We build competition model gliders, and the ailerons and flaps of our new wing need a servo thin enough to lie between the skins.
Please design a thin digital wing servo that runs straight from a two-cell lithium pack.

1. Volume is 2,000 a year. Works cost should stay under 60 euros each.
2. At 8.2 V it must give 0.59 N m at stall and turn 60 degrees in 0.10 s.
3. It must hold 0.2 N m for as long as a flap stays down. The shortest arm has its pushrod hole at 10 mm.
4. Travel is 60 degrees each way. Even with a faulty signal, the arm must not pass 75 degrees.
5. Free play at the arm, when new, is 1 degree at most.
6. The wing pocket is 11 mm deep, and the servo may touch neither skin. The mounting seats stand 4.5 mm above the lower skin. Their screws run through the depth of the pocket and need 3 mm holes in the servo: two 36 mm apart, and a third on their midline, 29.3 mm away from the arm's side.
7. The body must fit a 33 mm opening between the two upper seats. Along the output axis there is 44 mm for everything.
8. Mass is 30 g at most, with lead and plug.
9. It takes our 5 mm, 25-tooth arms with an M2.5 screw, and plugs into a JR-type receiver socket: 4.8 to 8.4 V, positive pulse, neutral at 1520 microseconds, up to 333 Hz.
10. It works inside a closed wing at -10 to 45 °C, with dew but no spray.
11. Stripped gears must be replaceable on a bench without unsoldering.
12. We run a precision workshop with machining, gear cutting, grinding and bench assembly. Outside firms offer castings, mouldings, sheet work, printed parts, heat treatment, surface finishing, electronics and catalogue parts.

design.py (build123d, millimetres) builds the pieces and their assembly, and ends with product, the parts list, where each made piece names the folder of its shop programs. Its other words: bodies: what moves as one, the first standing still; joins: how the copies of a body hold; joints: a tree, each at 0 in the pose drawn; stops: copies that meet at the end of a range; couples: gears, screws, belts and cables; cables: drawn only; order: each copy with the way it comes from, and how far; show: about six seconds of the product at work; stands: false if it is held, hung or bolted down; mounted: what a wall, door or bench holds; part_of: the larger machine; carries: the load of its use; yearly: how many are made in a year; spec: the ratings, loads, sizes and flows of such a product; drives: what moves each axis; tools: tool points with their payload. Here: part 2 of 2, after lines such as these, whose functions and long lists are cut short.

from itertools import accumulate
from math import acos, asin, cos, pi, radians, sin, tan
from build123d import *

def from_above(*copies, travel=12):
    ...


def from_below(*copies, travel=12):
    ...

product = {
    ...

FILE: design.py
    # The servo is built upside down, with the cover in a nest, and is turned over for the four screws.
    "order": [
        {"put": ["Top cover-1"]},
        from_below("Upper bearing inner ring-1", "Upper bearing outer ring-1"),
        from_below("Short gear pin-1", "Long gear pin-1"),
        from_below("Output gear-1", travel=16),
        from_below("Shim-3", "Shim-4"),
        *[step for n in (4, 3, 2, 1) for step in (
            {"group": f"gear {n}", "steps": [{"put": [f"Pinion {n}-1"]}, from_below(f"Wheel {n}-1", travel=3)]},
            from_below(f"@gear {n}"),
        )],
        from_below("Shim-1", "Shim-2"),
        {"group": "motor", "steps": [{"put": ["Motor-1", "Motor rotor-1"]}, from_above("Motor pinion-1", travel=4)]},
        {"group": "deck", "steps": [
            {"put": ["Middle case-1"]},
            from_above("Lower bearing inner ring-1", "Lower bearing outer ring-1"),
            from_below("@motor"),
            from_above("Motor screw-1", "Motor screw-2"),
        ]},
        from_below("@deck"),
        # The output's tang now lies open to view. Tang and slot are set along x, and the sensor is pushed home by its own back.
        {"group": "sensor", "steps": [{"put": ["Potentiometer-1", "Potentiometer rotor-1"]}, from_above("Coupler-1", travel=4)]},
        from_below("@sensor", travel=25),
        from_below("Potentiometer screw-1", travel=18),
        {"group": "board", "steps": [{"put": ["Control board-1"]}, from_above("Fuse-1", travel=2)]},
        from_below("@board", travel=5),
        from_below("Grommet-1", travel=4),
        {"group": "lower case", "steps": [{"put": ["Lower case-1"]}, from_above("Insulating film-1", travel=16)]},
        from_below("@lower case", travel=16),
        from_above(*(f"Case screw-{n}" for n in range(1, 5)), travel=24),
        {"put": ["Seal label-1"], "from": [1, 0, 0], "travel": 10},
        {"put": ["Plug housing-1", *(f"Plug contact-{n}" for n in range(1, 4))], "from": [0, 0, 1], "travel": 10},
    ],
    "show": [{"move": {"output": angle}, "seconds": seconds} for angle, seconds in ((60, 1), (-60, 1.8), (25, 1.2), (-25, 1), (0, 1))],
    "stands": False,
    "mounted": ["Top cover-1", "Lower case-1"],
    "part_of": "model glider's wing",
    "spec": {"grams": 26.97, "volts": 8.4, "watts": 12, "loads": [{"joint": "output", "newton_metres": 0.59}]},
}
